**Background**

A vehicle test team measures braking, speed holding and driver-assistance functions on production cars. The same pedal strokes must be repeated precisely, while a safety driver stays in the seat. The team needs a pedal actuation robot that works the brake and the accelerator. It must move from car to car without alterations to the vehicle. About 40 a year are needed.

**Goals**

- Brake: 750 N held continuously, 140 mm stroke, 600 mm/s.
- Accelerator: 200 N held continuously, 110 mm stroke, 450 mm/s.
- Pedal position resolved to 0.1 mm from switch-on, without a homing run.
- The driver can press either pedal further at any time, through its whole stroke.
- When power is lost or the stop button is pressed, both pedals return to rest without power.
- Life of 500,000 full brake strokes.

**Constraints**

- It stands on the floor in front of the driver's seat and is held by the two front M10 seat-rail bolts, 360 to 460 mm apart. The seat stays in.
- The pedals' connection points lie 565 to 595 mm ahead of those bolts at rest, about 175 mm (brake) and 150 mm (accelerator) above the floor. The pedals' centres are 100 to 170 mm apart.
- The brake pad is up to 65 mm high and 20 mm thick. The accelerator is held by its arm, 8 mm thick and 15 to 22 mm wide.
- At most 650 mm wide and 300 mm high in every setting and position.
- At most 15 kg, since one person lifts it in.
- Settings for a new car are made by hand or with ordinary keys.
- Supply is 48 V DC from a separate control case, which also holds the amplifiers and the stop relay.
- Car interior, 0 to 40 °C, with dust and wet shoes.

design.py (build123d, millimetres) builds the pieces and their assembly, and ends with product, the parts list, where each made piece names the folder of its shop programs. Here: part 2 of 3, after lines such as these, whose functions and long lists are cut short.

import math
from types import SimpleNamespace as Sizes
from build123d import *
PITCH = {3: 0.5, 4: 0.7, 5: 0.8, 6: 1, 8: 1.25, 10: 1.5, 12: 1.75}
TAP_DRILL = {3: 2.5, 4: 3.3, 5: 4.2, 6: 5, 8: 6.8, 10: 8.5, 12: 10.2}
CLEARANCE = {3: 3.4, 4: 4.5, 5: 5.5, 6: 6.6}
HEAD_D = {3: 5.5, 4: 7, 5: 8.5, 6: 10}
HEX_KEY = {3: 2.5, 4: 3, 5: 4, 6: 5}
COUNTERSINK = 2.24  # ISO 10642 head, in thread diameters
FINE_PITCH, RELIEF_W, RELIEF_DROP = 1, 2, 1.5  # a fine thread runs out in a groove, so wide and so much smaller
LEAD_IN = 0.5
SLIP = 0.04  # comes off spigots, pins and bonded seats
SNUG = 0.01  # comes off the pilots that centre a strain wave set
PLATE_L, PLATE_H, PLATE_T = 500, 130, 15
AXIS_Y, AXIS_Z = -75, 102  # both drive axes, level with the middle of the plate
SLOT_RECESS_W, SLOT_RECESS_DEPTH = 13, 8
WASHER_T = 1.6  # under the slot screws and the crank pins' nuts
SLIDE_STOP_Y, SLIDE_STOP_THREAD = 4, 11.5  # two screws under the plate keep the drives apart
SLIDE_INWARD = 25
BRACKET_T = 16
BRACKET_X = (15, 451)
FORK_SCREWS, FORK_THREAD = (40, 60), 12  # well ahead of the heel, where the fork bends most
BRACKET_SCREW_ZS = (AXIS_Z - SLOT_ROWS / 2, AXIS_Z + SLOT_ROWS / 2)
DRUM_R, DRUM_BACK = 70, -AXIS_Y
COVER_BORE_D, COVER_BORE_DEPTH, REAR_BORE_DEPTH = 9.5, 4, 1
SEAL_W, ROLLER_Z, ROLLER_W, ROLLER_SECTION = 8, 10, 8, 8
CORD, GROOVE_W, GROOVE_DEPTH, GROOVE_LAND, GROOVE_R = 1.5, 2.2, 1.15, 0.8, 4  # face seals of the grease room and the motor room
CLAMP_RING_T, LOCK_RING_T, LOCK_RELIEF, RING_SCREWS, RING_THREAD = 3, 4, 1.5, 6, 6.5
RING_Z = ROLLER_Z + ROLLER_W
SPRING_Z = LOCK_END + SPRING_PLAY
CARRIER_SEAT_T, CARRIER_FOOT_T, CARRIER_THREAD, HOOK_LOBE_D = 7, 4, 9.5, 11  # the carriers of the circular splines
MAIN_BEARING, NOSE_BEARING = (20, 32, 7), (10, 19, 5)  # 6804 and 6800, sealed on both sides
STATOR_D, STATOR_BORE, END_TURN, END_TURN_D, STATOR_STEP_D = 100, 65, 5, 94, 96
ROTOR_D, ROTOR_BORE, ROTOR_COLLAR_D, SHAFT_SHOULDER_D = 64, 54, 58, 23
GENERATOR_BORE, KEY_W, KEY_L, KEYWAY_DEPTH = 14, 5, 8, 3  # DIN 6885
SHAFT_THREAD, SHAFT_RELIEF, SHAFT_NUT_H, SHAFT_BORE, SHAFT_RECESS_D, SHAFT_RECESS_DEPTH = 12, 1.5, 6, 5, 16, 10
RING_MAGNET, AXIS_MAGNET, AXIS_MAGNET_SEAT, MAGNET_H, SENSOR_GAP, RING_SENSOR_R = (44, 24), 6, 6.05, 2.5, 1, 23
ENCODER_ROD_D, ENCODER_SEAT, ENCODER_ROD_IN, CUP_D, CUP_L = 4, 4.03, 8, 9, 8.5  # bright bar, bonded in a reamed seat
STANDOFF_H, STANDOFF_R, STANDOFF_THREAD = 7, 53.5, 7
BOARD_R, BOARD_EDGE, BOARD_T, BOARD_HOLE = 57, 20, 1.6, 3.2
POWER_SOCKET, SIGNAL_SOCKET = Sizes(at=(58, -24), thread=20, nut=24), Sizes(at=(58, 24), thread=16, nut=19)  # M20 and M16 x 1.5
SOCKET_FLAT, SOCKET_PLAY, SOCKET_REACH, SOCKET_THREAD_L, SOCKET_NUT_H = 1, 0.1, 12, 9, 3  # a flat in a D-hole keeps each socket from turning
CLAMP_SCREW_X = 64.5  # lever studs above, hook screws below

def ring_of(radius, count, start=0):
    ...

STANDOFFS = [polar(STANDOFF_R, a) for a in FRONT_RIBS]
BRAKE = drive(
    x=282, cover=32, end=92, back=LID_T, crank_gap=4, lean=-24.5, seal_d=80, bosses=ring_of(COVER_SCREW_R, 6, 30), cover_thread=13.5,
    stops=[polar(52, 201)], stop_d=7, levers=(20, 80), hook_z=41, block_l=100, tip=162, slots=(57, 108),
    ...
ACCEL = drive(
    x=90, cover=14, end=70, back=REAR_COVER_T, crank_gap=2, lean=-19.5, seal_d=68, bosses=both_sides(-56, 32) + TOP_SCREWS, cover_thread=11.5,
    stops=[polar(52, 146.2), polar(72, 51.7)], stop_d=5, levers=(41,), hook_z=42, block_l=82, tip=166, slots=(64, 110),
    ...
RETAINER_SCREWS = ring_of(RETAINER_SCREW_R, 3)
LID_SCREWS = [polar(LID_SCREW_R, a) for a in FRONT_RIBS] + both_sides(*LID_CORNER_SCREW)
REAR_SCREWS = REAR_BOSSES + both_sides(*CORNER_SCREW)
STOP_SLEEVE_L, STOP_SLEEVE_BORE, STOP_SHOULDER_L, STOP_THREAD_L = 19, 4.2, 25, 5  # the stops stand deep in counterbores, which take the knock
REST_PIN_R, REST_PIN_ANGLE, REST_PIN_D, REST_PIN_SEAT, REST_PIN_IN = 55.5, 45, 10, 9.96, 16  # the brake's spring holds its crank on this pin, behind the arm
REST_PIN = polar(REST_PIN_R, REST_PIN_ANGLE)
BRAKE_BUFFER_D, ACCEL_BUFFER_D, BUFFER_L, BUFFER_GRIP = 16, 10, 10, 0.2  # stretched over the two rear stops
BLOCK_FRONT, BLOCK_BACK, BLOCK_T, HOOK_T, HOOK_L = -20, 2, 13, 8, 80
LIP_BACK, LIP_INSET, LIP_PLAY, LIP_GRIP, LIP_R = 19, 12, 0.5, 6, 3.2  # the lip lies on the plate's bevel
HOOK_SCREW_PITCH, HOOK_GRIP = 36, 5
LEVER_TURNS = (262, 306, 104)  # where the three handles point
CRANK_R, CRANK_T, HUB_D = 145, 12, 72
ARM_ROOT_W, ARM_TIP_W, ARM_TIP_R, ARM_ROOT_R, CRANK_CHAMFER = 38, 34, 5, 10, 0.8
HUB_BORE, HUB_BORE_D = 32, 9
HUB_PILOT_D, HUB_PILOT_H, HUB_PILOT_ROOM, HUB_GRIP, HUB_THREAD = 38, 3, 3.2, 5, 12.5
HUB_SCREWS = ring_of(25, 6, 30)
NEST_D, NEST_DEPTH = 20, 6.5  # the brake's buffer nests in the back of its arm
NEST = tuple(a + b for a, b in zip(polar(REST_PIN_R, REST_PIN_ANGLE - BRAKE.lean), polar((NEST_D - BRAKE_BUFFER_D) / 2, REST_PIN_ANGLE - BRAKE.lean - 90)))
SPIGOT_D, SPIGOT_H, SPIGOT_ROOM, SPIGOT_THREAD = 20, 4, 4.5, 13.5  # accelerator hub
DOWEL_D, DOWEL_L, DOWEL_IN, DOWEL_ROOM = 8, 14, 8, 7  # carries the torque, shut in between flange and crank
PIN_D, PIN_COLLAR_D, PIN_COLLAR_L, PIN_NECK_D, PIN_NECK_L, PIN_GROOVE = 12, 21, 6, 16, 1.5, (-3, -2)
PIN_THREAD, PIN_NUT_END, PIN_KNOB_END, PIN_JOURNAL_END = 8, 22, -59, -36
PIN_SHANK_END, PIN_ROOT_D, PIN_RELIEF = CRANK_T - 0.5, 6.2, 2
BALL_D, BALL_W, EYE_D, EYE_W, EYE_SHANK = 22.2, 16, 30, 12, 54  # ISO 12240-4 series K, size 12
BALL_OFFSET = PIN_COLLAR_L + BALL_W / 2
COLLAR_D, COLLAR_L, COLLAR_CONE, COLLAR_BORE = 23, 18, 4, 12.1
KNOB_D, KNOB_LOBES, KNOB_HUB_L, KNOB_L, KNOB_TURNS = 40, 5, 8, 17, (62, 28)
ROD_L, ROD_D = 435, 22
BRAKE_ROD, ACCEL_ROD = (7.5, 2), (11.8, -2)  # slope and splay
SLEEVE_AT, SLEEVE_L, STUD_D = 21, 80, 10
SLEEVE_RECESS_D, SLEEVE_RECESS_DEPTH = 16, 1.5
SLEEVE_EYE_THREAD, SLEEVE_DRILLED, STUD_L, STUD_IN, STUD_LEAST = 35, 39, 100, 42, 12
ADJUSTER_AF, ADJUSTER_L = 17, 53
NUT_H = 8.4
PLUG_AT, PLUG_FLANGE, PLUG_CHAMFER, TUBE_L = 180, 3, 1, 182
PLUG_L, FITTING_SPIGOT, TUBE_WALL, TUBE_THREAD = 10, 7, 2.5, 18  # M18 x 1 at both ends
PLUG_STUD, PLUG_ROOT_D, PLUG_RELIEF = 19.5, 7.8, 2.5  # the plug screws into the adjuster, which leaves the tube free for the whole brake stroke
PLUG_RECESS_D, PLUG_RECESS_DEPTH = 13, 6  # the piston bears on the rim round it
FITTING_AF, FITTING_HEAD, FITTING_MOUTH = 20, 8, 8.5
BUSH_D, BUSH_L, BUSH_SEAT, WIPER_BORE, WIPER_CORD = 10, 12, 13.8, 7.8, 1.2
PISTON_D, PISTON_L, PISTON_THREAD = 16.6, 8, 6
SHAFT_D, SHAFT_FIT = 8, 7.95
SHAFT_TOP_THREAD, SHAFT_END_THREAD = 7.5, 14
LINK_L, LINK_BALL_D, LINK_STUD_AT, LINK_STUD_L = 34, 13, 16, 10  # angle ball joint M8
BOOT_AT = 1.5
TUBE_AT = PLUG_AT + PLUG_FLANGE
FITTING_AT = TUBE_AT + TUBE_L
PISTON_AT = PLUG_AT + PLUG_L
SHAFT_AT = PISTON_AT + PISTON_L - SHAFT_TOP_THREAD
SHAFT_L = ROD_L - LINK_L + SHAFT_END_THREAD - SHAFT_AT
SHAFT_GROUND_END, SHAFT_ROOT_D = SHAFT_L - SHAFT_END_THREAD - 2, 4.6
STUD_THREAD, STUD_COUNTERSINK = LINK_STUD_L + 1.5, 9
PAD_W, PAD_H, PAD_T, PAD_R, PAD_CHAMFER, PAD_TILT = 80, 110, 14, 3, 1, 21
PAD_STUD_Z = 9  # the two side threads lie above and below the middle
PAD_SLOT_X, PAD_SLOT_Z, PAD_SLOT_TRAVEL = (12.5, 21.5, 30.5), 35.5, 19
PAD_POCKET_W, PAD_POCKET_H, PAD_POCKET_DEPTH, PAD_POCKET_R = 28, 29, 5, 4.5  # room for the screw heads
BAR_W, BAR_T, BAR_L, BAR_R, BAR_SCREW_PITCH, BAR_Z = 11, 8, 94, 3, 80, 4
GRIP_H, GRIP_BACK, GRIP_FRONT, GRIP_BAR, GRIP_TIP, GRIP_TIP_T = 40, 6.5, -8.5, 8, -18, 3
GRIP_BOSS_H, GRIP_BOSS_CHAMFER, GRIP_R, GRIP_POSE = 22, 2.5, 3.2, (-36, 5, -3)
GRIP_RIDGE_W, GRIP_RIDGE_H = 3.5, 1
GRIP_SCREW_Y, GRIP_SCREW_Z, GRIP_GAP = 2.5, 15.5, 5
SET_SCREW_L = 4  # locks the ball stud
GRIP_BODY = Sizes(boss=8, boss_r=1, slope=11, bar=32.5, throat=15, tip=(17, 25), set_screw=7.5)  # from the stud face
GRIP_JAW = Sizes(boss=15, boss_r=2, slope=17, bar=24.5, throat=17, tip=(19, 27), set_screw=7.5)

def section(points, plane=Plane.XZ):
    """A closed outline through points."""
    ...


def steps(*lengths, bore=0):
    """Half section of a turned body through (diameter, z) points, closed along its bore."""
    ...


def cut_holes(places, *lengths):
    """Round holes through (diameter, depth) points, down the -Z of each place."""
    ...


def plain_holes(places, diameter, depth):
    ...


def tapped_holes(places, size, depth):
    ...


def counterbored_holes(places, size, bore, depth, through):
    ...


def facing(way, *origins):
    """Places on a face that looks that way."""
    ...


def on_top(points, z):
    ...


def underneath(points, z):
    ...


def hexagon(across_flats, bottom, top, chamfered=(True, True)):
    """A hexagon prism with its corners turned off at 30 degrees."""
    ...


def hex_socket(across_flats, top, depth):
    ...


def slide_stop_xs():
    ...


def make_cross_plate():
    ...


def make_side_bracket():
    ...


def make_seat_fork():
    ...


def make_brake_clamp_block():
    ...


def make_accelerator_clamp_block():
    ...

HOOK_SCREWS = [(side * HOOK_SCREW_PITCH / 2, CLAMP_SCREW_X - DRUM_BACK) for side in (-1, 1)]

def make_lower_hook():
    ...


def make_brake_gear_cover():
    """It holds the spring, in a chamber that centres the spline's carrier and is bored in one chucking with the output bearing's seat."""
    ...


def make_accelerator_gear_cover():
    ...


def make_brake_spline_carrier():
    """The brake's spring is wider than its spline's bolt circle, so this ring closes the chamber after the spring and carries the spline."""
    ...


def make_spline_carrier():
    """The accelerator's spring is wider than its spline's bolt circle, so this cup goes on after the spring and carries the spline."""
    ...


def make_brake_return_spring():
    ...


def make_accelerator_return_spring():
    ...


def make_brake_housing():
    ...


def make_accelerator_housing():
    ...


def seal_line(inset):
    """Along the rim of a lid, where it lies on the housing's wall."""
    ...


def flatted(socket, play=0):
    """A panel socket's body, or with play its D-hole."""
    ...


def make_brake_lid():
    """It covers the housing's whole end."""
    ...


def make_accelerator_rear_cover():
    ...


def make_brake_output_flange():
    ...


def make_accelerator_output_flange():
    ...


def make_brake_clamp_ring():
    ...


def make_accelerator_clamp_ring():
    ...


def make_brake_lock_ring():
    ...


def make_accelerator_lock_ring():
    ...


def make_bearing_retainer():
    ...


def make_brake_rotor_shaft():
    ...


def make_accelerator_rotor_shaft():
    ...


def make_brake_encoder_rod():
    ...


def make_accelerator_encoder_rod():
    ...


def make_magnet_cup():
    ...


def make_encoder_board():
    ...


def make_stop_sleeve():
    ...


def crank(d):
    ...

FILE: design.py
def make_brake_crank():
    with BuildPart() as arm:
        add(crank(BRAKE))
        cut_holes(on_top([(0, 0)], 0), (HUB_PILOT_D + 2 * CRANK_CHAMFER, 0), (HUB_PILOT_D, CRANK_CHAMFER), (HUB_PILOT_D, HUB_PILOT_ROOM), (HUB_BORE, HUB_PILOT_ROOM),
                  (HUB_BORE, CRANK_T - CRANK_CHAMFER), (HUB_BORE + 2 * CRANK_CHAMFER, CRANK_T), (0, CRANK_T))
        plain_holes(on_top([NEST], 0), NEST_D, NEST_DEPTH)
        counterbored_holes(underneath(HUB_SCREWS, -CRANK_T), 5, HUB_BORE_D, CRANK_T - HUB_GRIP, CRANK_T)
    return arm.part


def make_accelerator_crank():
    with BuildPart() as arm:
        add(crank(ACCEL))
        cut_holes(on_top([(0, 0)], 0), (SPIGOT_D + 2 * CRANK_CHAMFER, 0), (SPIGOT_D, CRANK_CHAMFER), (SPIGOT_D, SPIGOT_ROOM), (CLEARANCE[6], SPIGOT_ROOM), (CLEARANCE[6], CRANK_T), (0, CRANK_T))
    return arm.part


def make_crank_pin():
    """Z = 0 is the face of its collar on the crank."""
    pin, root, shank_end = PIN_D - SLIP, PIN_ROOT_D, PIN_SHANK_END
    with BuildPart() as body:
        revolve(steps((root, PIN_KNOB_END), (PIN_THREAD, PIN_KNOB_END + 0.9), (PIN_THREAD, PIN_JOURNAL_END - PIN_RELIEF), (root, PIN_JOURNAL_END - PIN_RELIEF), (root, PIN_JOURNAL_END),
                      (pin - 2, PIN_JOURNAL_END), (pin, PIN_JOURNAL_END + 1), (pin, -PIN_COLLAR_L), (PIN_NECK_D, -PIN_COLLAR_L), (PIN_NECK_D, PIN_NECK_L - PIN_COLLAR_L),
                      (PIN_COLLAR_D - 1, PIN_NECK_L - PIN_COLLAR_L), (PIN_COLLAR_D, PIN_NECK_L - PIN_COLLAR_L + 0.5),
                      (PIN_COLLAR_D, PIN_GROOVE[0]), *[(PIN_COLLAR_D - 1, z) for z in PIN_GROOVE], (PIN_COLLAR_D, PIN_GROOVE[1]), (PIN_COLLAR_D, 0),
                      (pin, 0), (pin, shank_end - LEAD_IN), (pin - 2 * LEAD_IN, shank_end),
                      (root, shank_end), (root, shank_end + PIN_RELIEF), (PIN_THREAD, shank_end + PIN_RELIEF), (PIN_THREAD, PIN_NUT_END - 0.9), (root, PIN_NUT_END)), Axis.Z)
    return body.part


def make_knob_collar():
    with BuildPart() as collar:
        revolve(steps((COLLAR_D, -COLLAR_L), (COLLAR_D, -COLLAR_CONE), (PIN_NECK_D, 0), bore=COLLAR_BORE), Axis.Z)
    return collar.part


# ================================================================ push rods
def make_rod_sleeve():
    with BuildPart() as sleeve:
        Cylinder(ROD_D / 2, SLEEVE_L, align=(Align.CENTER, Align.CENTER, Align.MIN))
        chamfer(sleeve.edges().filter_by(GeomType.CIRCLE), LEAD_IN)
        revolve(steps((12, 0), (12, SLEEVE_EYE_THREAD), (TAP_DRILL[12], SLEEVE_EYE_THREAD), (TAP_DRILL[12], SLEEVE_DRILLED), (STUD_D, SLEEVE_DRILLED), (STUD_D, SLEEVE_L)), Axis.Z, mode=Mode.SUBTRACT)
        plain_holes(on_top([(0, 0)], SLEEVE_L), SLEEVE_RECESS_D, SLEEVE_RECESS_DEPTH)
    return sleeve.part


def make_length_adjuster():
    with BuildPart() as adjuster:
        add(hexagon(ADJUSTER_AF, 0, ADJUSTER_L))
        plain_holes(underneath([(0, 0)], 0), STUD_D, ADJUSTER_L)
    return adjuster.part


def tube_spigot(start, end):
    """An M18 x 1 spigot from a shoulder to its end, with relief and chamfer."""
    way, root = math.copysign(1, end - start), TUBE_THREAD - RELIEF_DROP
    return [(root, start), (root, start + RELIEF_W * way), (TUBE_THREAD, start + RELIEF_W * way), (TUBE_THREAD, end - 0.75 * way), (root, end)]


def make_tube_plug():
    root = PLUG_ROOT_D
    with BuildPart() as plug:
        revolve(steps((root, -PLUG_STUD), (STUD_D, 1.1 - PLUG_STUD), (STUD_D, -PLUG_RELIEF), (root, -PLUG_RELIEF), (root, 0),
                      (ROD_D - 2 * PLUG_CHAMFER, 0), (ROD_D, PLUG_CHAMFER), (ROD_D, PLUG_FLANGE), *tube_spigot(PLUG_FLANGE, PLUG_L)), Axis.Z)
        plain_holes(on_top([(0, 0)], PLUG_L), PLUG_RECESS_D, PLUG_RECESS_DEPTH)
    return plug.part


TUBE_THREADS = (PLUG_L - PLUG_FLANGE + 2, FITTING_SPIGOT + 2)


def make_push_tube():
    with BuildPart() as tube:
        revolve(steps((ROD_D, 0), (ROD_D, TUBE_L), bore=ROD_D - 2 * TUBE_WALL), Axis.Z)
        plain_holes(underneath([(0, 0)], 0), TUBE_THREAD, TUBE_THREADS[0])
        plain_holes(on_top([(0, 0)], TUBE_L), TUBE_THREAD, TUBE_THREADS[1])
    return tube.part


def make_end_fitting():
    with BuildPart() as fitting:
        add(hexagon(FITTING_AF, 0, FITTING_HEAD))
        revolve(steps(*tube_spigot(0, -FITTING_SPIGOT)), Axis.Z)
        length = FITTING_SPIGOT + FITTING_HEAD
        cut_holes(underneath([(0, 0)], -FITTING_SPIGOT), (BUSH_D + 2 * LEAD_IN, 0), (BUSH_D, LEAD_IN), (BUSH_D, BUSH_SEAT), (FITTING_MOUTH, BUSH_SEAT), (FITTING_MOUTH, length), (0, length))
    return fitting.part


def make_push_shaft():
    root, thread_z = SHAFT_ROOT_D, SHAFT_GROUND_END
    with BuildPart() as shaft:
        revolve(steps((root, 0), (PISTON_THREAD, 0.7), (PISTON_THREAD, SHAFT_TOP_THREAD - SHAFT_RELIEF), (root, SHAFT_TOP_THREAD - SHAFT_RELIEF), (root, SHAFT_TOP_THREAD),
                      (SHAFT_FIT - 0.6, SHAFT_TOP_THREAD), (SHAFT_FIT, SHAFT_TOP_THREAD + 0.3), (SHAFT_FIT, thread_z), (SHAFT_D, thread_z), (SHAFT_D, SHAFT_L - 0.9), (SHAFT_D - 1.8, SHAFT_L)), Axis.Z)
    return shaft.part


def make_guide_piston():
    with BuildPart() as piston:
        revolve(steps((PISTON_D - 2 * LEAD_IN, 0), (PISTON_D, LEAD_IN), (PISTON_D, PISTON_L - LEAD_IN), (PISTON_D - 2 * LEAD_IN, PISTON_L), bore=PISTON_THREAD), Axis.Z)
    return piston.part


# ================================================================ pedal clamps
PAD_SLOTS = [(sx * x, sz * PAD_SLOT_Z) for sz in (-1, 1) for sx in (-1, 1) for x in PAD_SLOT_X]
BAR_SCREWS = (-BAR_SCREW_PITCH / 2, BAR_SCREW_PITCH / 2)


def make_brake_pedal_plate():
    with BuildPart() as plate:
        with BuildSketch(Plane.XZ):
            RectangleRounded(PAD_W, PAD_H, PAD_R)
        extrude(amount=PAD_T / 2, both=True)
        chamfer(plate.edges().group_by(Axis.Y)[0] + plate.edges().group_by(Axis.Y)[-1], PAD_CHAMFER)
        with BuildSketch(Plane.XZ):
            with Locations(*PAD_SLOTS):
                SlotCenterToCenter(PAD_SLOT_TRAVEL, CLEARANCE[5], rotation=90)
        extrude(amount=PAD_T, both=True, mode=Mode.SUBTRACT)
        with BuildSketch(Plane.XZ.offset(-PAD_T / 2)):
            with GridLocations(2 * PAD_SLOT_X[1], 2 * PAD_SLOT_Z, 2, 2):
                RectangleRounded(PAD_POCKET_W, PAD_POCKET_H, PAD_POCKET_R)
        extrude(amount=PAD_POCKET_DEPTH, mode=Mode.SUBTRACT)
        for side in (-1, 1):
            mouth = facing((side, 0, 0), (side * PAD_W / 2, 0, -side * PAD_STUD_Z))
            tapped_holes(mouth, 8, STUD_THREAD)
            cut_holes(mouth, (STUD_COUNTERSINK, 0), (0, STUD_COUNTERSINK / 2))
    return plate.part


def make_pedal_clamp_bar():
    with BuildPart() as bar:
        with BuildSketch(Plane.XZ):
            RectangleRounded(BAR_W, BAR_L, BAR_R)
            with Locations(*[(0, z) for z in BAR_SCREWS]):
                Circle(5 / 2, mode=Mode.SUBTRACT)
        extrude(amount=BAR_T)
    return bar.part


def pedal_grip(g, way, screw_hole):
    """One side of the accelerator clamp: stud boss, back bar and a hook, whose slope wedges the pedal's arm onto the bar. X = 0 is the stud face."""
    front, ridge = GRIP_BACK - GRIP_BAR, GRIP_FRONT - GRIP_RIDGE_H
    hollows = [(g.throat, front), (g.slope, GRIP_FRONT), (GRIP_RIDGE_W + GRIP_RIDGE_H, GRIP_FRONT)]
    plan = [(0, GRIP_BACK), (g.bar, GRIP_BACK), (g.bar, front), hollows[0], (g.tip[1], GRIP_TIP + GRIP_TIP_T), (g.tip[1], GRIP_TIP), (g.tip[0], GRIP_TIP),
            *hollows[1:], (GRIP_RIDGE_W, ridge), (GRIP_BOSS_CHAMFER, ridge), (0, ridge + GRIP_BOSS_CHAMFER)]
    with BuildPart() as grip:
        with BuildSketch() as outline:
            add(section([(way * x, y) for x, y in plan], Plane.XY))
            fillet(outline.vertices().filter_by(lambda v: any(math.dist((way * v.X, v.Y), corner) < 0.01 for corner in hollows)), GRIP_R)
        extrude(amount=GRIP_H / 2, both=True)
        with BuildSketch(Plane.XZ):
            with GridLocations(0, GRIP_BOSS_H + GRIP_H, 1, 2):
                RectangleRounded(2 * g.boss, GRIP_H, g.boss_r)
        extrude(amount=GRIP_H, both=True, mode=Mode.SUBTRACT)
        tapped_holes(facing((-way, 0, 0), (0, 0, 0)), 8, STUD_THREAD)
        plain_holes(facing((0, -1, 0), (way * g.set_screw, GRIP_FRONT, 0)), 3, -GRIP_FRONT)
        plain_holes(facing((-way, 0, 0), *[(way * g.boss, GRIP_SCREW_Y, side * GRIP_SCREW_Z) for side in (-1, 1)]), screw_hole, g.bar - g.boss)
    return grip.part


def make_accelerator_clamp_body():
    return pedal_grip(GRIP_BODY, 1, CLEARANCE[4])


def make_accelerator_clamp_jaw():
    return pedal_grip(GRIP_JAW, -1, 4)


# ================================================================ bought parts
def cap_screw(size, length):
    head, tip = HEAD_D[size], 0.12 * size
    with BuildPart() as screw:
        revolve(steps((size - 2 * tip, -length), (size, tip - length), (size, 0), (head, 0), (head, 0.9 * size), (0.9 * head, size)), Axis.Z)
        hex_socket(HEX_KEY[size], size, 0.55 * size)
    return screw.part


def countersunk_screw(size, length):
    head, tip = COUNTERSINK * size, 0.1 * size
    with BuildPart() as screw:
        revolve(steps((size - 2 * tip, -length), (size, tip - length), (size, (size - head) / 2), (head, 0)), Axis.Z)
        hex_socket(0.6 * size, 0, 0.44 * size)
    return screw.part


def make_stop_screw():
    shoulder, top = ACCEL.stop_d - SLIP, STOP_SHOULDER_L + 3.5
    with BuildPart() as screw:
        revolve(steps((4, -STOP_THREAD_L), (4, 0), (shoulder, 0), (shoulder, STOP_SHOULDER_L), (8, STOP_SHOULDER_L), (8, top - 0.5), (7, top)), Axis.Z)
        hex_socket(2.5, top, 2)
    return screw.part


def set_screw(size, length):
    with BuildPart() as screw:
        revolve(steps((size - 1, -length), (size, 0.5 - length), (size, 0)), Axis.Z)
        hex_socket(size / 2, 0, 2)
    return screw.part


def nut(size, across_flats, height, crown=()):
    with BuildPart() as body:
        add(hexagon(across_flats, 0, height))
        if crown:
            revolve(steps(*crown), Axis.Z)
        Cylinder(size / 2, 4 * height, mode=Mode.SUBTRACT)
    return body.part


def make_dome_nut():
    with BuildPart() as body:
        add(hexagon(13, 0, 6.4))
        with BuildSketch(Plane.XZ):
            with Locations((0, 6.4)):
                Rectangle(6.15, 9.6, align=Align.MIN)
            fillet(vertices().group_by(Axis.Y)[-1].sort_by(Axis.X)[-1], 5.9)
        revolve(axis=Axis.Z)
        plain_holes(underneath([(0, 0)], 0), PIN_THREAD, 9.6)
    return body.part


def ring(outside, bore, height, z=0):
    with BuildPart() as body:
        revolve(steps((outside, z), (outside, z + height), bore=bore), Axis.Z)
    return body.part


def pin(diameter, length):
    with BuildPart() as body:
        Cylinder(diameter / 2, length, align=(Align.CENTER, Align.CENTER, Align.MIN))
        chamfer(body.edges().filter_by(GeomType.CIRCLE), diameter / 10 if length > diameter else 0.2)
    return body.part


def make_stud():
    with BuildPart() as stud:
        Cylinder(STUD_D / 2, STUD_L, align=(Align.CENTER, Align.CENTER, Align.MAX))
        chamfer(stud.edges().filter_by(GeomType.CIRCLE), 0.6)
    return stud.part


def bearing_rings(bore, outside, width, race):
    """Inner ring, and outer ring with the rolling elements and their seals."""
    with BuildPart() as outer:
        revolve(section([(race / 2 + 0.05, 0.3), (outside / 2 - (race - bore) / 2, 0.3), (outside / 2 - (race - bore) / 2, 0), (outside / 2, 0), (outside / 2, width),
                         (outside / 2 - (race - bore) / 2, width), (outside / 2 - (race - bore) / 2, width - 0.3), (race / 2 + 0.05, width - 0.3)]), Axis.Z)
    return ring(race, bore, width), outer.part


def lip_seal(d):
    shaft, outside = d.land_d / 2, d.seal_d / 2
    with BuildPart() as seal:
        revolve(section([(shaft + 0.3, 0), (outside, 0), (outside, SEAL_W), (outside - 1.8, SEAL_W), (outside - 1.8, 2), (shaft + 2.2, 2),
                         (shaft + 2.2, SEAL_W - 1), (shaft + 0.6, SEAL_W - 1), (shaft - 0.2, SEAL_W - 2.5), (shaft + 0.8, 2)]), Axis.Z)
    return seal.part


def o_ring(bore, cord):
    with BuildPart() as seal:
        Torus((bore + cord) / 2, cord / 2)
    return seal.part


def make_lid_seal():
    line = seal_line(GROOVE_LAND + GROOVE_W / 2).wire()
    with BuildPart() as seal:
        with BuildSketch(Plane(line @ 0, z_dir=line % 0)):
            Circle(CORD / 2)
        sweep(path=line)
    return seal.part


def circular_spline(d):
    with BuildPart() as spline:
        revolve(steps((d.gear_d - SNUG, d.spline_z), (d.gear_d - SNUG, d.gear_end), bore=d.cup_d + 0.2), Axis.Z)
        counterbored_holes(on_top(d.spline_screws, d.gear_end), d.spline_screw, HEAD_D[d.spline_screw] + 0.5, d.spline_t - d.spline_grip, d.spline_t)
    return spline.part


def flexspline(d):
    floor, cup = d.flex_z + d.flex_boss_t, d.cup_d / 2
    with BuildPart() as flex:
        revolve(section([(d.flex_bore / 2, d.flex_z), (d.flex_boss_d / 2, d.flex_z), (d.flex_boss_d / 2, floor - 0.6), (cup, floor - 0.6), (cup, d.gear_end),
                         (cup - 0.8, d.gear_end), (cup - 0.8, floor), (d.flex_bore / 2, floor)]), Axis.Z)
        plain_holes(on_top(d.flex_screws, floor), CLEARANCE[d.flex_screw], d.flex_boss_t)
    return flex.part


def wave_generator(d):
    rim, start = d.cup_d - 1.8, d.spline_z + 0.5
    with BuildPart() as generator:
        revolve(steps((SHAFT_SHOULDER_D, d.hub_z), (SHAFT_SHOULDER_D, start + 2), (rim - 22, start + 2), (rim - 22, start), (rim, start), (rim, d.gear_end),
                      (SHAFT_SHOULDER_D, d.gear_end), (SHAFT_SHOULDER_D, d.bearing_z), bore=GENERATOR_BORE), Axis.Z)
        with Locations((0, 0, d.key_z)):
            Box(GENERATOR_BORE / 2 + 2.3, KEY_W, 20, align=(Align.MIN, Align.CENTER, Align.CENTER), mode=Mode.SUBTRACT)
    return generator.part


def make_key():
    with BuildPart() as key:
        with BuildSketch(Plane.YZ.offset(GENERATOR_BORE / 2 - KEYWAY_DEPTH)):
            SlotOverall(KEY_L, KEY_W, rotation=90)
        extrude(amount=KEY_W)
    return key.part


def stator(d):
    with BuildPart() as body:
        revolve(steps((END_TURN_D, d.stack_z - END_TURN), (END_TURN_D, d.rim_z + END_TURN), bore=STATOR_BORE + 3), Axis.Z)
        fillet(body.edges().filter_by(GeomType.CIRCLE), 2)
        revolve(steps((STATOR_D - SLIP, d.stack_z), (STATOR_D - SLIP, d.rim_z), bore=STATOR_BORE), Axis.Z)
    return body.part


def make_standoff():
    with BuildPart() as post:
        add(hexagon(5.5, 0, STANDOFF_H))
        revolve(steps((3, -6), (3, 0)), Axis.Z)
        plain_holes(on_top([(0, 0)], STANDOFF_H), 3, STANDOFF_H - 1.5)
    return post.part


def panel_socket(s, pins):
    """It goes in from behind the panel, whose inner face is Z = 0."""
    barrel, height = s.thread - 4, SOCKET_THREAD_L + 9
    with BuildPart() as socket:
        extrude(flatted(s), SOCKET_THREAD_L)
        revolve(steps((barrel, -SOCKET_REACH), (barrel, -3), (s.thread + 4, -3), (s.thread + 4, 0), (barrel, 0), (barrel, height)), Axis.Z)
        plain_holes(on_top([(0, 0)], height), barrel - 2.5, 8)
        with Locations(*on_top(ring_of(barrel / 4, pins), height - 8)):
            Cylinder(2.5 / pins + 0.2, 6, align=(Align.CENTER, Align.CENTER, Align.MIN))
    return socket.part


def make_lever_stud():
    with BuildPart() as stud:
        revolve(steps((5, -25), (6, -24.5), (6, 0), (13.5, 0), (13.5, 7), (9, 7), (9, 29), (10.5, 29), (10.5, 32), (8, 33.5)), Axis.Z)
        hex_socket(3, 33.5, 2)
    return stud.part


def make_lever_handle():
    with BuildPart() as handle:
        revolve(steps((18, 7), (18, 9), (16, 28), (14, 29)), Axis.Z)
        for x, z, width, height in ((4, 23, 12, 11), (14, 25.5, 10.5, 8.5), (28, 28, 11, 10), (38, 31, 10, 8), (42, 32.5, 5, 4)):
            with BuildSketch(Plane.YZ.offset(x)):
                with Locations((0, z)):
                    RectangleRounded(width, height, 0.35 * height)
        loft()
        revolve(steps((9, 0), (9, 29), (11, 29), (11, 40)), Axis.Z, mode=Mode.SUBTRACT)
    return handle.part


def make_star_knob():
    with BuildPart() as knob:
        with BuildSketch(Plane.XY.offset(KNOB_HUB_L)) as star:
            Circle(KNOB_D / 2)
            with PolarLocations(KNOB_D / 2 + 2, KNOB_LOBES):
                Circle(KNOB_D / 4, mode=Mode.SUBTRACT)
            fillet(star.vertices(), 1)
        extrude(amount=KNOB_L - KNOB_HUB_L)
        revolve(steps((KNOB_D - 13, KNOB_HUB_L), (KNOB_D + 0.2, KNOB_HUB_L + 3), (KNOB_D + 0.2, KNOB_L - 1.5), (KNOB_D - 4, KNOB_L)), Axis.Z, mode=Mode.INTERSECT)
        revolve(steps((COLLAR_D, 0), (COLLAR_D, KNOB_HUB_L)), Axis.Z)
        cut_holes(on_top([(0, 0)], KNOB_L), (22, 0), (16, 2), (PIN_THREAD, 2), (PIN_THREAD, KNOB_L), (0, KNOB_L))
    return knob.part


def make_rod_end():
    with BuildPart() as eye:
        Cylinder(EYE_D / 2, EYE_W, rotation=(0, 90, 0))
        fillet(eye.edges().filter_by(GeomType.CIRCLE), 2.5)
        revolve(steps((EYE_W - 0.5, 10), (EYE_W - 0.5, SLEEVE_AT - 3), (12, SLEEVE_AT - 2), (12, EYE_SHANK - 1), (10, EYE_SHANK)), Axis.Z)
        Sphere(BALL_D / 2 + 0.03, rotation=(0, 90, 0), mode=Mode.SUBTRACT)
    return eye.part


def make_rod_end_ball():
    with BuildPart() as ball:
        Sphere(BALL_D / 2)
        Box(BALL_D + 1, BALL_D + 1, BALL_W, mode=Mode.INTERSECT)
        Cylinder(PIN_D / 2, BALL_D, mode=Mode.SUBTRACT)
    return ball.part


def make_ball_joint_socket():
    """The ball's centre is the origin, the rod comes up Z and the stud leaves along X."""
    with BuildPart() as socket:
        for z, x, across, width in ((-29, 0, 6, 6), (-23, 0, 5.8, 6), (-16, -0.4, 6.2, 6.8), (-8, -0.6, 7.4, 9.6), (-1, 0, 8.8, 11.2), (4, 0, 8, 10), (8, 0, 5.2, 6.6), (9.8, 0, 1.4, 1.8)):
            with BuildSketch(Plane.XY.offset(z)):
                with Locations((x, 0)):
                    Ellipse(across, width + 0.01)
        loft()
        add(hexagon(14, -LINK_L, 6 - LINK_L))
        cut_holes(facing((1, 0, 0), (12, 0, 0)), (33, 0), (24, 12 - BOOT_AT), (0, 12 - BOOT_AT))
        with Locations(*facing((1, 0, 0), (0, 0, -LINK_L / 2 - 1))):
            Cone(5.5, 2.5, 7.5, align=(Align.CENTER, Align.CENTER, Align.MIN))  # the grease boss
        Sphere(LINK_BALL_D / 2 + 0.03, rotation=(0, 90, 0), mode=Mode.SUBTRACT)
        plain_holes(underneath([(0, 0)], -LINK_L), SHAFT_D, SHAFT_END_THREAD + 2)
    return socket.part

def make_ball_stud():
    with BuildPart() as stud:
        Sphere(LINK_BALL_D / 2)
        revolve(steps((6.5, 4), (6.5, 6), (8.5, LINK_STUD_AT - 4), (10.5, LINK_STUD_AT - 3), (8, LINK_STUD_AT), (8, LINK_STUD_AT + LINK_STUD_L - 0.8), (6.4, LINK_STUD_AT + LINK_STUD_L)), Axis.Z)
        add(hexagon(12, LINK_STUD_AT - 3, LINK_STUD_AT))
    return stud.part


def make_ball_joint_boot():
    with BuildPart() as boot:
        with BuildSketch(Plane.XZ):
            with BuildLine():
                Polyline((6.5, 12), (4.25, 12), (4.1, 11), (6.3, 11), (10, 7), (10, BOOT_AT), (11.2, BOOT_AT))
                ThreePointArc((11.2, BOOT_AT), (11.2, 7.5), (6.5, 12))
            make_face()
        revolve(axis=Axis.Z)
    return boot.part


if __name__ == "__main__":
    FLIP = Rot(180, 0, 0)
    ALONG_X = Rot(0, 90, 0)

    def drum_frame(d):
        return Plane((d.x, AXIS_Y, AXIS_Z), x_dir=(0, 1, 0), z_dir=(1, 0, 0)).location

    def crank_frame(d):
        return drum_frame(d) * Rot(0, 0, d.lean)

    def pin_frame(d):
        return crank_frame(d) * Pos(0, CRANK_R, -d.crank_gap - CRANK_T)

    def rod_frame(d, slope, splay):
        return Pos((pin_frame(d) * Pos(0, 0, -BALL_OFFSET)).position) * Rot(0, 0, splay) * Rot(90 + slope, 0, 0)

    brake, accel = drum_frame(BRAKE), drum_frame(ACCEL)
    brake_out, accel_out = crank_frame(BRAKE), crank_frame(ACCEL)
    drums = ((BRAKE, brake), (ACCEL, accel))
    pins = (pin_frame(BRAKE), pin_frame(ACCEL))
    rods = (rod_frame(BRAKE, *BRAKE_ROD), rod_frame(ACCEL, *ACCEL_ROD))
    lower_balls = [(rod * Pos(0, 0, ROD_L)).position for rod in rods]
    sockets = (rods[0] * Pos(0, 0, ROD_L) * Rot(0, 0, 180), rods[1] * Pos(0, 0, ROD_L))
    studs = (Pos(lower_balls[0]) * Rot(0, -90, 0), Pos(lower_balls[1]) * Rot(*GRIP_POSE) * ALONG_X)
    adjusters = (PLUG_AT - ADJUSTER_L, PLUG_AT - NUT_H - ADJUSTER_L)
    pad = Pos(lower_balls[0]) * Rot(PAD_TILT, 0, 0) * Pos(-LINK_STUD_AT - PAD_W / 2, 0, PAD_STUD_Z)
    grip = Pos(lower_balls[1]) * Rot(*GRIP_POSE) * Pos(LINK_STUD_AT, 0, 0)
    bars = [pad * Pos(side * PAD_SLOT_X[-1], -PAD_T / 2, BAR_Z) for side in (-1, 1)]
    hooks = [Pos(d.x + d.hook_z, 0, AXIS_Z - DRUM_R) * Rot(0, 180, 0) for d, _ in drums]
    slot_floors = [Pos(x, SLOT_RECESS_DEPTH, z) * Rot(90, 0, 0) for x in BRACKET_X for z in BRACKET_SCREW_ZS]
    lever_xs = [ACCEL.x + ACCEL.levers[0], BRAKE.x + BRAKE.levers[1], BRAKE.x + BRAKE.levers[0]]
    levers = [Pos(x, CLAMP_SCREW_X - DRUM_BACK, AXIS_Z + DRUM_R + BLOCK_T) * Rot(0, 0, turn) for x, turn in zip(lever_xs, LEVER_TURNS)]

    bracket, fork, hook, retainer, cup, board = make_side_bracket(), make_seat_fork(), make_lower_hook(), make_bearing_retainer(), make_magnet_cup(), make_encoder_board()
    crank_pin, collar, sleeve, adjuster, plug, tube = make_crank_pin(), make_knob_collar(), make_rod_sleeve(), make_length_adjuster(), make_tube_plug(), make_push_tube()
    fitting, shaft, piston, bar = make_end_fitting(), make_push_shaft(), make_guide_piston(), make_pedal_clamp_bar()
    m3x6, m3x10, m4x10, m4x12, m4x25, m4x40 = cap_screw(3, 6), cap_screw(3, 10), cap_screw(4, 10), cap_screw(4, 12), cap_screw(4, 25), cap_screw(4, 40)
    m5x12, m5x16, m5x20, m5x40, m6x16, m6x20 = cap_screw(5, 12), cap_screw(5, 16), cap_screw(5, 20), cap_screw(5, 40), cap_screw(6, 16), cap_screw(6, 20)
    sunk_m3, lid_screw, sunk_m6, stop_screw, lid_seal = countersunk_screw(3, 8), countersunk_screw(3, 10), countersunk_screw(6, 20), make_stop_screw(), make_lid_seal()
    main_inner, main_outer = bearing_rings(*MAIN_BEARING, 23.5)
    nose_inner, nose_outer = bearing_rings(*NOSE_BEARING, 12.9)
    brake_roller = bearing_rings(BRAKE.roller_d, BRAKE.roller_od, ROLLER_W, BRAKE.land_d + 0.5)
    accel_roller = bearing_rings(ACCEL.roller_d, ACCEL.roller_od, ROLLER_W, ACCEL.land_d + 0.5)
    key, dowel, shaft_nut, standoff = make_key(), pin(DOWEL_D, DOWEL_L), nut(SHAFT_THREAD, 18, SHAFT_NUT_H), make_standoff()
    ring_magnet, axis_magnet = ring(*RING_MAGNET, MAGNET_H), pin(AXIS_MAGNET, MAGNET_H)
    power_socket, signal_socket = panel_socket(POWER_SOCKET, 3), panel_socket(SIGNAL_SOCKET, 12)
    power_nut, signal_nut = [nut(s.thread, s.nut, SOCKET_NUT_H) for s in (POWER_SOCKET, SIGNAL_SOCKET)]
    lever_stud, lever_handle, knob, dome_nut = make_lever_stud(), make_lever_handle(), make_star_knob(), make_dome_nut()
    slot_washer, washer = ring(12, 6.4, WASHER_T), ring(16, 8.4, WASHER_T)
    rod_end, rod_ball, link, ball_stud, boot = make_rod_end(), make_rod_end_ball(), make_ball_joint_socket(), make_ball_stud(), make_ball_joint_boot()
    stud, wiper, lock_nut, bush = make_stud(), o_ring(WIPER_BORE, WIPER_CORD), nut(STUD_D, 16, NUT_H), ring(BUSH_D, SHAFT_D, BUSH_L)

    assembly = Compound(children=[
        Pos(PLATE_L / 2, 0, AXIS_Z) * make_cross_plate(),  # Cross plate-1
        *[Pos(x, 0, 0) * bracket for x in BRACKET_X],  # Side bracket
        *[Pos(x, 0, 0) * fork for x in BRACKET_X],  # Seat fork
        *[Pos(x, y, 0) * FLIP * sunk_m6 for x in BRACKET_X for y in FORK_SCREWS],  # Fork screw
        *[place * slot_washer for place in slot_floors],  # Bracket washer
        *[place * Pos(0, 0, WASHER_T) * m6x16 for place in slot_floors],  # Bracket screw
        *[Pos(x, SLIDE_STOP_Y, AXIS_Z - PLATE_H / 2) * FLIP * m4x10 for x in slide_stop_xs()[::-1]],  # Slide stop screw

        *[place * hook for place in hooks],  # Lower hook
        *[place * Pos(x, y, HOOK_GRIP) * m5x16 for place in hooks for x, y in HOOK_SCREWS],  # Hook screw
        Pos(BRAKE.x + BRAKE.block_l / 2, 0, AXIS_Z + DRUM_R) * make_brake_clamp_block(),  # Brake clamp block-1
        Pos(ACCEL.x + ACCEL.block_l / 2, 0, AXIS_Z + DRUM_R) * make_accelerator_clamp_block(),  # Accelerator clamp block-1
        *[place * lever_stud for place in levers],  # Clamp lever stud
        *[place * lever_handle for place in levers],  # Clamp lever handle

        brake * make_brake_gear_cover(),  # Brake gear cover-1
        brake * make_brake_housing(),  # Brake housing-1
        brake * Pos(0, 0, BRAKE.end) * make_brake_lid(),  # Brake lid-1
        *[brake * place * m5x40 for place in underneath(BRAKE.cover_screws, COVER_BORE_DEPTH)],  # Brake cover screw
        *[brake * place * lid_screw for place in on_top(LID_SCREWS, BRAKE.panel)],  # Lid screw
        brake * underneath(BRAKE.stops, BRAKE.stop_in)[0] * make_stop_sleeve(),  # Stop sleeve-1
        brake * underneath(BRAKE.stops, BRAKE.stop_in - STOP_SLEEVE_L)[0] * m4x25,  # Brake stop screw-1
        brake * Pos(*REST_PIN, -BUFFER_L) * pin(REST_PIN_D, REST_PIN_IN + BUFFER_L),  # Rest pin-1
        brake * Pos(*REST_PIN, -BUFFER_L) * ring(BRAKE_BUFFER_D, REST_PIN_D - BUFFER_GRIP, BUFFER_L),  # Brake buffer-1
        brake * make_brake_spline_carrier(),  # Brake spline carrier-1
        *[brake * place * m4x12 for place in on_top(BRAKE.carrier_screws, BRAKE.chamber_top + CARRIER_FOOT_T)],  # Brake carrier screw
        brake * lip_seal(BRAKE),  # Brake lip seal-1
        brake * Pos(0, 0, BRAKE.lip_end + GROOVE_DEPTH / 2) * o_ring(BRAKE.gear_d, CORD),  # Brake O-ring-1
        brake * Pos(0, 0, ROLLER_Z) * brake_roller[0],  # Brake output bearing inner ring-1
        brake * Pos(0, 0, ROLLER_Z) * brake_roller[1],  # Brake output bearing outer ring-1
        brake * Pos(0, 0, RING_Z) * make_brake_clamp_ring(),  # Brake clamp ring-1
        brake_out * Pos(0, 0, RING_Z) * make_brake_lock_ring(),  # Brake lock ring-1
        brake_out * make_brake_output_flange(),  # Brake output flange-1
        brake_out * Pos(0, 0, SPRING_Z) * make_brake_return_spring(),  # Brake return spring-1
        brake_out * flexspline(BRAKE),  # Brake flexspline-1
        *[brake_out * place * m5x12 for place in on_top(BRAKE.flex_screws, BRAKE.flex_z + BRAKE.flex_boss_t)],  # Brake flexspline screw
        brake * circular_spline(BRAKE),  # Brake circular spline-1
        *[brake * place * m4x12 for place in on_top(BRAKE.spline_screws, BRAKE.spline_z + BRAKE.spline_grip)],  # Brake spline screw
        brake * wave_generator(BRAKE),  # Brake wave generator-1
        brake * make_brake_rotor_shaft(),  # Brake rotor shaft-1
        brake * stator(BRAKE),  # Brake stator-1
        brake * ring(ROTOR_D, ROTOR_BORE, BRAKE.stack + 1, BRAKE.stack_z - 0.5),  # Brake rotor-1
        brake_out * Pos(0, 0, BRAKE.rod_z) * make_brake_encoder_rod(),  # Brake encoder rod-1
        brake_out * Pos(0, 0, -BRAKE.crank_gap) * make_brake_crank(),  # Brake crank-1
        *[brake_out * place * m5x16 for place in underneath(HUB_SCREWS, -BRAKE.crank_gap - HUB_GRIP)],  # Brake hub screw

        accel * make_accelerator_gear_cover(),  # Accelerator gear cover-1
        accel * make_accelerator_housing(),  # Accelerator housing-1
        accel * Pos(0, 0, ACCEL.end) * make_accelerator_rear_cover(),  # Accelerator rear cover-1
        *[accel * place * m5x20 for place in underneath(ACCEL.cover_screws, COVER_BORE_DEPTH) + on_top(REAR_SCREWS, ACCEL.panel - REAR_BORE_DEPTH)],  # Accelerator cover screw
        *[accel * place * stop_screw for place in underneath(ACCEL.stops, ACCEL.stop_in)],  # Accelerator stop screw
        accel * Pos(*ACCEL.stops[1], -BUFFER_L) * ring(ACCEL_BUFFER_D, ACCEL.stop_d - BUFFER_GRIP, BUFFER_L),  # Accelerator buffer-1
        accel * make_spline_carrier(),  # Spline carrier-1
        *[accel * place * m4x12 for place in on_top(ACCEL.carrier_screws, ACCEL.cover + CARRIER_FOOT_T)],  # Carrier screw
        accel * lip_seal(ACCEL),  # Accelerator lip seal-1
        accel * Pos(0, 0, ACCEL.lip_end + GROOVE_DEPTH / 2) * o_ring(ACCEL.gear_d, CORD),  # Accelerator O-ring-1
        accel * Pos(0, 0, ROLLER_Z) * accel_roller[0],  # Accelerator output bearing inner ring-1
        accel * Pos(0, 0, ROLLER_Z) * accel_roller[1],  # Accelerator output bearing outer ring-1
        accel * Pos(0, 0, RING_Z) * make_accelerator_clamp_ring(),  # Accelerator clamp ring-1
        accel_out * Pos(0, 0, RING_Z) * make_accelerator_lock_ring(),  # Accelerator lock ring-1
        accel_out * make_accelerator_output_flange(),  # Accelerator output flange-1
        accel_out * Pos(0, 0, SPRING_Z) * make_accelerator_return_spring(),  # Accelerator return spring-1
        accel_out * flexspline(ACCEL),  # Accelerator flexspline-1
        *[accel_out * place * m4x10 for place in on_top(ACCEL.flex_screws, ACCEL.flex_z + ACCEL.flex_boss_t)],  # Accelerator flexspline screw
        accel * circular_spline(ACCEL),  # Accelerator circular spline-1
        *[accel * place * m3x10 for place in on_top(ACCEL.spline_screws, ACCEL.spline_z + ACCEL.spline_grip)],  # Accelerator spline screw
        accel * wave_generator(ACCEL),  # Accelerator wave generator-1
        accel * make_accelerator_rotor_shaft(),  # Accelerator rotor shaft-1
        accel * stator(ACCEL),  # Accelerator stator-1
        accel * ring(ROTOR_D, ROTOR_BORE, ACCEL.stack + 1, ACCEL.stack_z - 0.5),  # Accelerator rotor-1
        accel_out * Pos(0, 0, ACCEL.rod_z) * make_accelerator_encoder_rod(),  # Accelerator encoder rod-1
        accel_out * Pos(0, 0, -ACCEL.crank_gap) * make_accelerator_crank(),  # Accelerator crank-1
        accel_out * Pos(0, 0, -ACCEL.crank_gap - CRANK_T) * FLIP * m6x20,  # Accelerator hub screw-1

        *[crank_frame(d) * Pos(*d.dowel, DOWEL_IN - DOWEL_L - d.crank_gap) * dowel for d, _ in drums],  # Hub dowel
        *[at * place * sunk_m3 for d, at in drums for place in on_top(d.ring_screws, RING_Z + CLAMP_RING_T)],  # Clamp ring screw
        *[at * Pos(0, 0, d.bearing_z) * main_inner for d, at in drums],  # Main bearing inner ring
        *[at * Pos(0, 0, d.bearing_z) * main_outer for d, at in drums],  # Main bearing outer ring
        *[at * Pos(0, 0, d.nose_z) * nose_inner for d, at in drums],  # Nose bearing inner ring
        *[at * Pos(0, 0, d.nose_z) * nose_outer for d, at in drums],  # Nose bearing outer ring
        *[at * Pos(0, 0, d.bearing_z) * FLIP * retainer for d, at in drums],  # Bearing retainer
        *[at * place * sunk_m3 for d, at in drums for place in underneath(RETAINER_SCREWS, d.bulkhead_z)],  # Retainer screw
        *[at * Pos(0, 0, d.key_z) * key for d, at in drums],  # Shaft key
        *[at * Pos(0, 0, d.nut_z) * shaft_nut for d, at in drums],  # Shaft nut
        *[at * Pos(0, 0, d.magnet_z) * ring_magnet for d, at in drums],  # Rotor encoder magnet
        *[at * Pos(0, 0, d.magnet_z) * cup for d, at in drums],  # Magnet cup
        *[at * Pos(0, 0, d.magnet_z) * axis_magnet for d, at in drums],  # Output encoder magnet
        *[at * place * standoff for d, at in drums for place in on_top(STANDOFFS, d.rim_z)],  # Standoff
        *[at * Pos(0, 0, d.board_z) * board for d, at in drums],  # Encoder board
        *[at * place * m3x6 for d, at in drums for place in on_top(STANDOFFS, d.board_z + BOARD_T)],  # Board screw
        *[at * Pos(0, 0, d.end + GROOVE_DEPTH / 2) * lid_seal for d, at in drums],  # Lid seal
        *[at * Pos(*POWER_SOCKET.at, d.panel_inside) * power_socket for d, at in drums],  # Power socket
        *[at * Pos(*SIGNAL_SOCKET.at, d.panel_inside) * signal_socket for d, at in drums],  # Signal socket
        *[at * Pos(*POWER_SOCKET.at, d.panel) * power_nut for d, at in drums],  # Power socket nut
        *[at * Pos(*SIGNAL_SOCKET.at, d.panel) * signal_nut for d, at in drums],  # Signal socket nut

        *[place * crank_pin for place in pins],  # Crank pin
        *[place * Pos(0, 0, CRANK_T) * washer for place in pins],  # Pin washer
        *[place * Pos(0, 0, CRANK_T + WASHER_T) * dome_nut for place in pins],  # Pin nut
        *[place * Pos(0, 0, -BALL_OFFSET) * rod_ball for place in pins],  # Rod end ball
        *[place * Pos(0, 0, -PIN_COLLAR_L - BALL_W) * collar for place in pins],  # Knob collar
        *[place * Pos(0, 0, -PIN_COLLAR_L - BALL_W - COLLAR_L) * FLIP * Rot(0, 0, turn) * knob for place, turn in zip(pins, KNOB_TURNS)],  # Star knob

        *[rod * rod_end for rod in rods],  # Rod end
        *[rod * Pos(0, 0, SLEEVE_AT) * sleeve for rod in rods],  # Rod sleeve
        *[rod * Pos(0, 0, SLEEVE_AT + SLEEVE_L - STUD_IN) * FLIP * stud for rod in rods],  # Adjuster stud
        *[rod * Pos(0, 0, z) * adjuster for rod, z in zip(rods, adjusters)],  # Length adjuster
        rods[0] * Pos(0, 0, adjusters[0]) * FLIP * nut(STUD_D, 16, NUT_H, [(15, NUT_H), (15, 10.3), (12.8, 11.4)]),  # Self-locking nut-1
        *[rods[1] * Pos(0, 0, z) * lock_nut for z in (adjusters[1] - NUT_H, PLUG_AT - NUT_H)],  # Lock nut
        *[rod * Pos(0, 0, PLUG_AT) * plug for rod in rods],  # Tube plug
        *[rod * Pos(0, 0, TUBE_AT) * tube for rod in rods],  # Push tube
        *[rod * Pos(0, 0, FITTING_AT) * fitting for rod in rods],  # End fitting
        *[rod * Pos(0, 0, FITTING_AT - FITTING_SPIGOT) * bush for rod in rods],  # Guide bush
        *[rod * Pos(0, 0, FITTING_AT - FITTING_SPIGOT + BUSH_SEAT - WIPER_CORD / 2) * wiper for rod in rods],  # Wiper ring
        *[rod * Pos(0, 0, PISTON_AT) * piston for rod in rods],  # Guide piston
        *[rod * Pos(0, 0, SHAFT_AT) * shaft for rod in rods],  # Push shaft
        *[place * link for place in sockets],  # Ball joint socket
        *[place * ALONG_X * boot for place in sockets],  # Ball joint boot
        *[place * ball_stud for place in studs],  # Ball stud

        pad * make_brake_pedal_plate(),  # Brake pedal plate-1
        *[place * bar for place in bars],  # Pedal clamp bar
        *[place * Pos(0, PAD_T - PAD_POCKET_DEPTH, z) * Rot(-90, 0, 0) * m5x40 for place in bars for z in BAR_SCREWS],  # Clamp bar screw
        grip * make_accelerator_clamp_body(),  # Accelerator clamp body-1
        grip * Pos(GRIP_BODY.bar + GRIP_GAP + GRIP_JAW.bar, 0, 0) * make_accelerator_clamp_jaw(),  # Accelerator clamp jaw-1
        *[grip * Pos(GRIP_BODY.boss, GRIP_SCREW_Y, side * GRIP_SCREW_Z) * Rot(0, -90, 0) * m4x40 for side in (-1, 1)],  # Jaw screw
        grip * Pos(GRIP_BODY.set_screw, -SHAFT_D / 2 - SET_SCREW_L, 0) * Rot(90, 0, 0) * set_screw(3, SET_SCREW_L),  # Stud set screw-1
    ])

    # ============================================================ product
    def spot(frame, x=0, y=0, z=0):
        return [round(v, 3) for v in (frame * Pos(x, y, z)).position]

    def way(frame, x=0, y=0, z=0):
        return [round(v, 6) for v in (frame * Pos(x, y, z)).position - frame.position]

    def copies(name, count=1, of=0):
        """The first, second, ... set of so many copies."""
        return [f"{name}-{of * count + k + 1}" for k in range(count)]

    def one(of, *names):
        return [f"{name}-{of + 1}" for name in names]

    def put(names, toward=None, travel=30):
        return {"put": names, "from": toward, "travel": travel} if toward else {"put": names}

    def thread(male, size, start, end, pitch=None, axis=(0, 0, 1), at=(0, 0, 0)):
        ends = [[a + u * length for a, u in zip(at, axis)] for length in (start, end)]
        return {"male": male, "d": size, "pitch": pitch or PITCH[size], "from": ends[0], "to": ends[1]}

    def made(name, material, finish, *threads):
        return name, {"folder": name.lower().replace(" ", "_"), "material": material, "finish": finish, **({"threads": list(threads)} if threads else {})}

    def bought(name, sold_as, finish=None, material=None, grams=None, *threads):
        given = {"bought": sold_as, "finish": finish, "material": material, "grams": grams, "threads": list(threads)}
        return name, {word: value for word, value in given.items() if value}

    def fit(diameter, end, band, position=0.01):
        """A seat about the drive's axis that ends at a level."""
        return {"at": [round(diameter / 2, 2), 0, end - 1], "size": band, "position": position}

    def drawing(face, register, *seats):
        return {"general": "ISO 2768-mK", "datums": [list(face), register["at"]], "features": [register, *seats]}

    AL, HARD_AL, STAINLESS = "aluminium 6061-T6", "aluminium 7075-T6", "stainless steel 303"
    BRIGHT, POLISHED, BLACK, ORANGE = "aluminium", "chrome", "blackened steel", "#f2571d"
    LEFT, RIGHT, UP, DOWN, FRONT, BEHIND = [-1, 0, 0], [1, 0, 0], [0, 0, 1], [0, 0, -1], [0, -1, 0], [0, 1, 0]
    SIDES = ("Brake", "Accelerator")
    RATIOS, PEDAL_FORCES = (80, 50), (750, 200)
    GEARS = ("strain wave reducer set size 32, ratio 80, flat cup type, counterbored", "strain wave reducer set size 25, ratio 50, flat cup type, counterbored")
    MOTORS = ("frameless servo motor 100 x 15, 48 V, 2.35 N m rated, 7.5 N m peak, 4500 rpm, with thermistor and crimped leads",
              "frameless servo motor 100 x 8, 48 V, 1.25 N m rated, 4 N m peak, 2000 rpm, with thermistor and crimped leads")
    ROLLERS = ("crossed roller bearing RA6008, 60 x 76 x 8", "crossed roller bearing RA5008, 50 x 66 x 8")
    GRAMS = (dict(spline=270, flex=90, generator=150, stator=425, rotor=115, roller=45), dict(spline=115, flex=45, generator=80, stator=265, rotor=65, roller=40))
    LEVER, EYE, LINK = "adjustable clamp lever M6 x 25, 45 long", "rod end POS12, male M12", "angle ball joint M8 with boot, stud of 42CrMo4 tempered to class 10.9"
    LOCKED = " with thread lock"

    pieces = dict([
        made("Cross plate", AL, BRIGHT), made("Side bracket", AL, BRIGHT), made("Seat fork", "wear steel 450 HB", BLACK), made("Lower hook", AL, BRIGHT),
        made("Brake lid", AL, BRIGHT), made("Accelerator rear cover", AL, BRIGHT), made("Stop sleeve", "alloy steel 42CrMo4", "brass"), made("Bearing retainer", AL, BRIGHT),
        made("Spline carrier", AL, BRIGHT), made("Brake spline carrier", AL, BRIGHT),
        made("Magnet cup", "brass C360", "brass", thread(False, ENCODER_ROD_D, MAGNET_H - CUP_L, 0)), made("Encoder board", "FR4", "green"),
        made("Crank pin", STAINLESS, "stainless steel"), made("Knob collar", "acetal (POM)", ORANGE + " plastic"),
        made("Rod sleeve", STAINLESS, POLISHED, thread(False, 12, 0, SLEEVE_EYE_THREAD), thread(False, STUD_D, SLEEVE_L - SLEEVE_RECESS_DEPTH, SLEEVE_DRILLED)),
        made("Length adjuster", STAINLESS, "stainless steel", thread(False, STUD_D, 0, ADJUSTER_L)),
        made("Tube plug", STAINLESS, POLISHED, thread(True, STUD_D, 0, -PLUG_STUD), thread(True, TUBE_THREAD, PLUG_FLANGE, PLUG_L, FINE_PITCH)),
        made("Push tube", "stainless steel 304", POLISHED, thread(False, TUBE_THREAD, 0, TUBE_THREADS[0], FINE_PITCH), thread(False, TUBE_THREAD, TUBE_L, TUBE_L - TUBE_THREADS[1], FINE_PITCH)),
        made("End fitting", STAINLESS, "stainless steel", thread(True, TUBE_THREAD, 0, -FITTING_SPIGOT, FINE_PITCH)),
        made("Push shaft", "stainless steel 420", POLISHED, thread(True, PISTON_THREAD, 0, SHAFT_TOP_THREAD)), made("Guide piston", "phosphor bronze", "bronze", thread(False, PISTON_THREAD, 0, PISTON_L)),
        made("Brake pedal plate", AL, BRIGHT), made("Pedal clamp bar", AL, BRIGHT), made("Accelerator clamp body", AL, BRIGHT), made("Accelerator clamp jaw", AL, BRIGHT),
        bought("Fork screw", "ISO10642 M6x20" + LOCKED, BLACK), bought("Bracket screw", "ISO4762 M6x16", BLACK), bought("Bracket washer", "ISO7089 M6", BLACK),
        bought("Slide stop screw", "ISO4762 M4x10" + LOCKED, BLACK), bought("Hook screw", "ISO4762 M5x16" + LOCKED, BLACK),
        bought("Brake cover screw", "ISO4762 M5x40" + LOCKED, BLACK), bought("Lid screw", "ISO10642 M3x10" + LOCKED, BLACK),
        bought("Brake stop screw", "ISO4762 M4x25" + LOCKED, BLACK), bought("Brake flexspline screw", "ISO4762 M5x12" + LOCKED, BLACK), bought("Brake spline screw", "ISO4762 M4x12" + LOCKED, BLACK),
        bought("Brake hub screw", "ISO4762 M5x16" + LOCKED, BLACK), bought("Accelerator cover screw", "ISO4762 M5x20" + LOCKED, BLACK), bought("Accelerator flexspline screw", "ISO4762 M4x10" + LOCKED, BLACK),
        bought("Accelerator spline screw", "ISO4762 M3x10" + LOCKED, BLACK), bought("Accelerator hub screw", "ISO4762 M6x20" + LOCKED, BLACK), bought("Hub dowel", "ISO2338 8x14"),
        bought("Accelerator stop screw", "shoulder screw 5 x 25, M4, 12.9," + LOCKED, BLACK, "steel", 5.5, thread(True, 4, 0, -STOP_THREAD_L)),
        bought("Rest pin", "hardened dowel pin ISO 8734 10 x 26", "steel", "steel", 16), bought("Carrier screw", "ISO4762 M4x12" + LOCKED, BLACK),
        bought("Brake carrier screw", "ISO4762 M4x12" + LOCKED, BLACK),
        bought("Brake buffer", "polyurethane buffer sleeve 16 x 10, for a 10 pin, 95 Shore A", "grey plastic", "TPU", 1.5),
        bought("Accelerator buffer", "polyurethane buffer sleeve 10 x 10, for a 5 pin, 95 Shore A", "grey plastic", "TPU", 0.7),
        bought("Lid seal", "endless sealing cord 1.5, 490 long, NBR", "black rubber", "rubber NBR", 1.1),
        bought("Clamp ring screw", "ISO10642 M3x8" + LOCKED, BLACK), bought("Retainer screw", "ISO10642 M3x8" + LOCKED, BLACK), bought("Board screw", "ISO4762 M3x6" + LOCKED),
        bought("Clamp bar screw", "fully threaded socket cap screw, M5, 40 long, A2", "stainless steel", "stainless steel", 6.5, thread(True, 5, 0, -40)),
        bought("Jaw screw", "ISO4762 M4x40 A4-80", "stainless steel"), bought("Stud set screw", "ISO4026 M3x4", BLACK),
        bought("Main bearing inner ring", "BEARING 6804"), bought("Main bearing outer ring", "BEARING 6804"),
        bought("Nose bearing inner ring", "BEARING 6800"), bought("Nose bearing outer ring", "BEARING 6800"),
        bought("Shaft key", "parallel key DIN 6885 A 5 x 5 x 8", "steel", "steel", 1.4), bought("Shaft nut", "ISO4035 M12x1" + LOCKED),
        bought("Rotor encoder magnet", "ring magnet 44 x 24 x 2.5, 20 poles on its face", "nickel", "NdFeB", 20),
        bought("Output encoder magnet", "encoder magnet 6 x 2.5, N35SH, diametrically magnetised", "nickel", "NdFeB", 0.5),
        bought("Standoff", "hexagon standoff M3 x 7, male and female", "brass", "brass", 1.5, thread(True, 3, 0, -6), thread(False, 3, STANDOFF_H, 1.5)),
        bought("Power socket", "rear-mount panel socket, keyed, 3 crimp poles, 48 V 35 A, sealed M20 x 1.5 body with flat", "nickel", "brass", 36, thread(True, POWER_SOCKET.thread, 0, SOCKET_THREAD_L, 1.5)),
        bought("Signal socket", "rear-mount panel socket M12, keyed, 12 poles, 1.5 A, sealed M16 x 1.5 body with flat, lead with JST GH plug", "nickel", "brass", 20,
               thread(True, SIGNAL_SOCKET.thread, 0, SOCKET_THREAD_L, 1.5)),
        bought("Power socket nut", "panel nut M20 x 1.5", "nickel", "brass", 4.5, thread(False, POWER_SOCKET.thread, 0, SOCKET_NUT_H, 1.5)),
        bought("Signal socket nut", "panel nut M16 x 1.5", "nickel", "brass", 3, thread(False, SIGNAL_SOCKET.thread, 0, SOCKET_NUT_H, 1.5)),
        bought("Clamp lever stud", LEVER, BLACK, "steel", 20, thread(True, 6, 0, -25)), bought("Clamp lever handle", LEVER, ORANGE + " paint", "zinc", 28),
        bought("Pin washer", "ISO7089 M8", "stainless steel"), bought("Pin nut", "DIN1587 M8" + LOCKED, "stainless steel"),
        bought("Star knob", "star knob 40, M8 through insert", "black plastic", "PA6", 20, thread(False, PIN_THREAD, 0, KNOB_L - 2)),
        bought("Rod end", EYE, "zinc steel", "steel", 65, thread(True, 12, SLEEVE_AT - 2, EYE_SHANK)), bought("Rod end ball", EYE, "chrome", "steel", 25),
        bought("Adjuster stud", "ROD M10x100 A4-80 with locking patch", "stainless steel"), bought("Self-locking nut", "ISO7040 M10", "stainless steel"), bought("Lock nut", "ISO4032 M10", "stainless steel"),
        bought("Wiper ring", f"ORING {WIPER_BORE}x{WIPER_CORD}"), bought("Guide bush", "wrapped plain bush 8 x 10 x 12, PTFE lined", "bronze", "bronze", 2.4),
        bought("Ball joint socket", LINK, "#6d7a86 paint", "zinc", 32, thread(False, SHAFT_D, -LINK_L, SHAFT_END_THREAD + 2 - LINK_L)), bought("Ball joint boot", LINK, "black rubber", "rubber", 2),
        bought("Ball stud", LINK, "zinc steel", "steel", 16, thread(True, 8, LINK_STUD_AT, LINK_STUD_AT + LINK_STUD_L)),
    ])
    bodies, tolerances, joins, joints, stops, couples, springs, cables, order = {}, {}, [], [], [], [], [], [], []
    LEVERS_OF = ((1, 2), (0,))
    SLIDE_OUTWARD = (BRACKET_X[1] - BRACKET_T / 2 - (BRAKE.x + BRAKE.block_l - LIP_INSET), ACCEL.x + LIP_INSET - BRACKET_X[0] - BRACKET_T / 2)
    SLIDES = ([-SLIDE_INWARD, SLIDE_OUTWARD[0]], [-SLIDE_OUTWARD[1], SLIDE_INWARD])
    SWINGS, ROD_TILT = ([0, 67], [0, 52]), 8.5
    LEVER_RELEASE = 45  # one pull frees the drive; lifted and set back, the handle takes the stud right out

    # The seat bolts hold the two feet, and the plate slides sideways on its four screws. The same slots suit the feet to the seat rails' spacing
    bodies["feet"] = [*copies("Side bracket", 2), *copies("Seat fork", 2), *copies("Fork screw", 4), *copies("Bracket washer", 4), *copies("Bracket screw", 4)]
    bodies["plate"] = ["Cross plate-1", *copies("Slide stop screw", 2)]
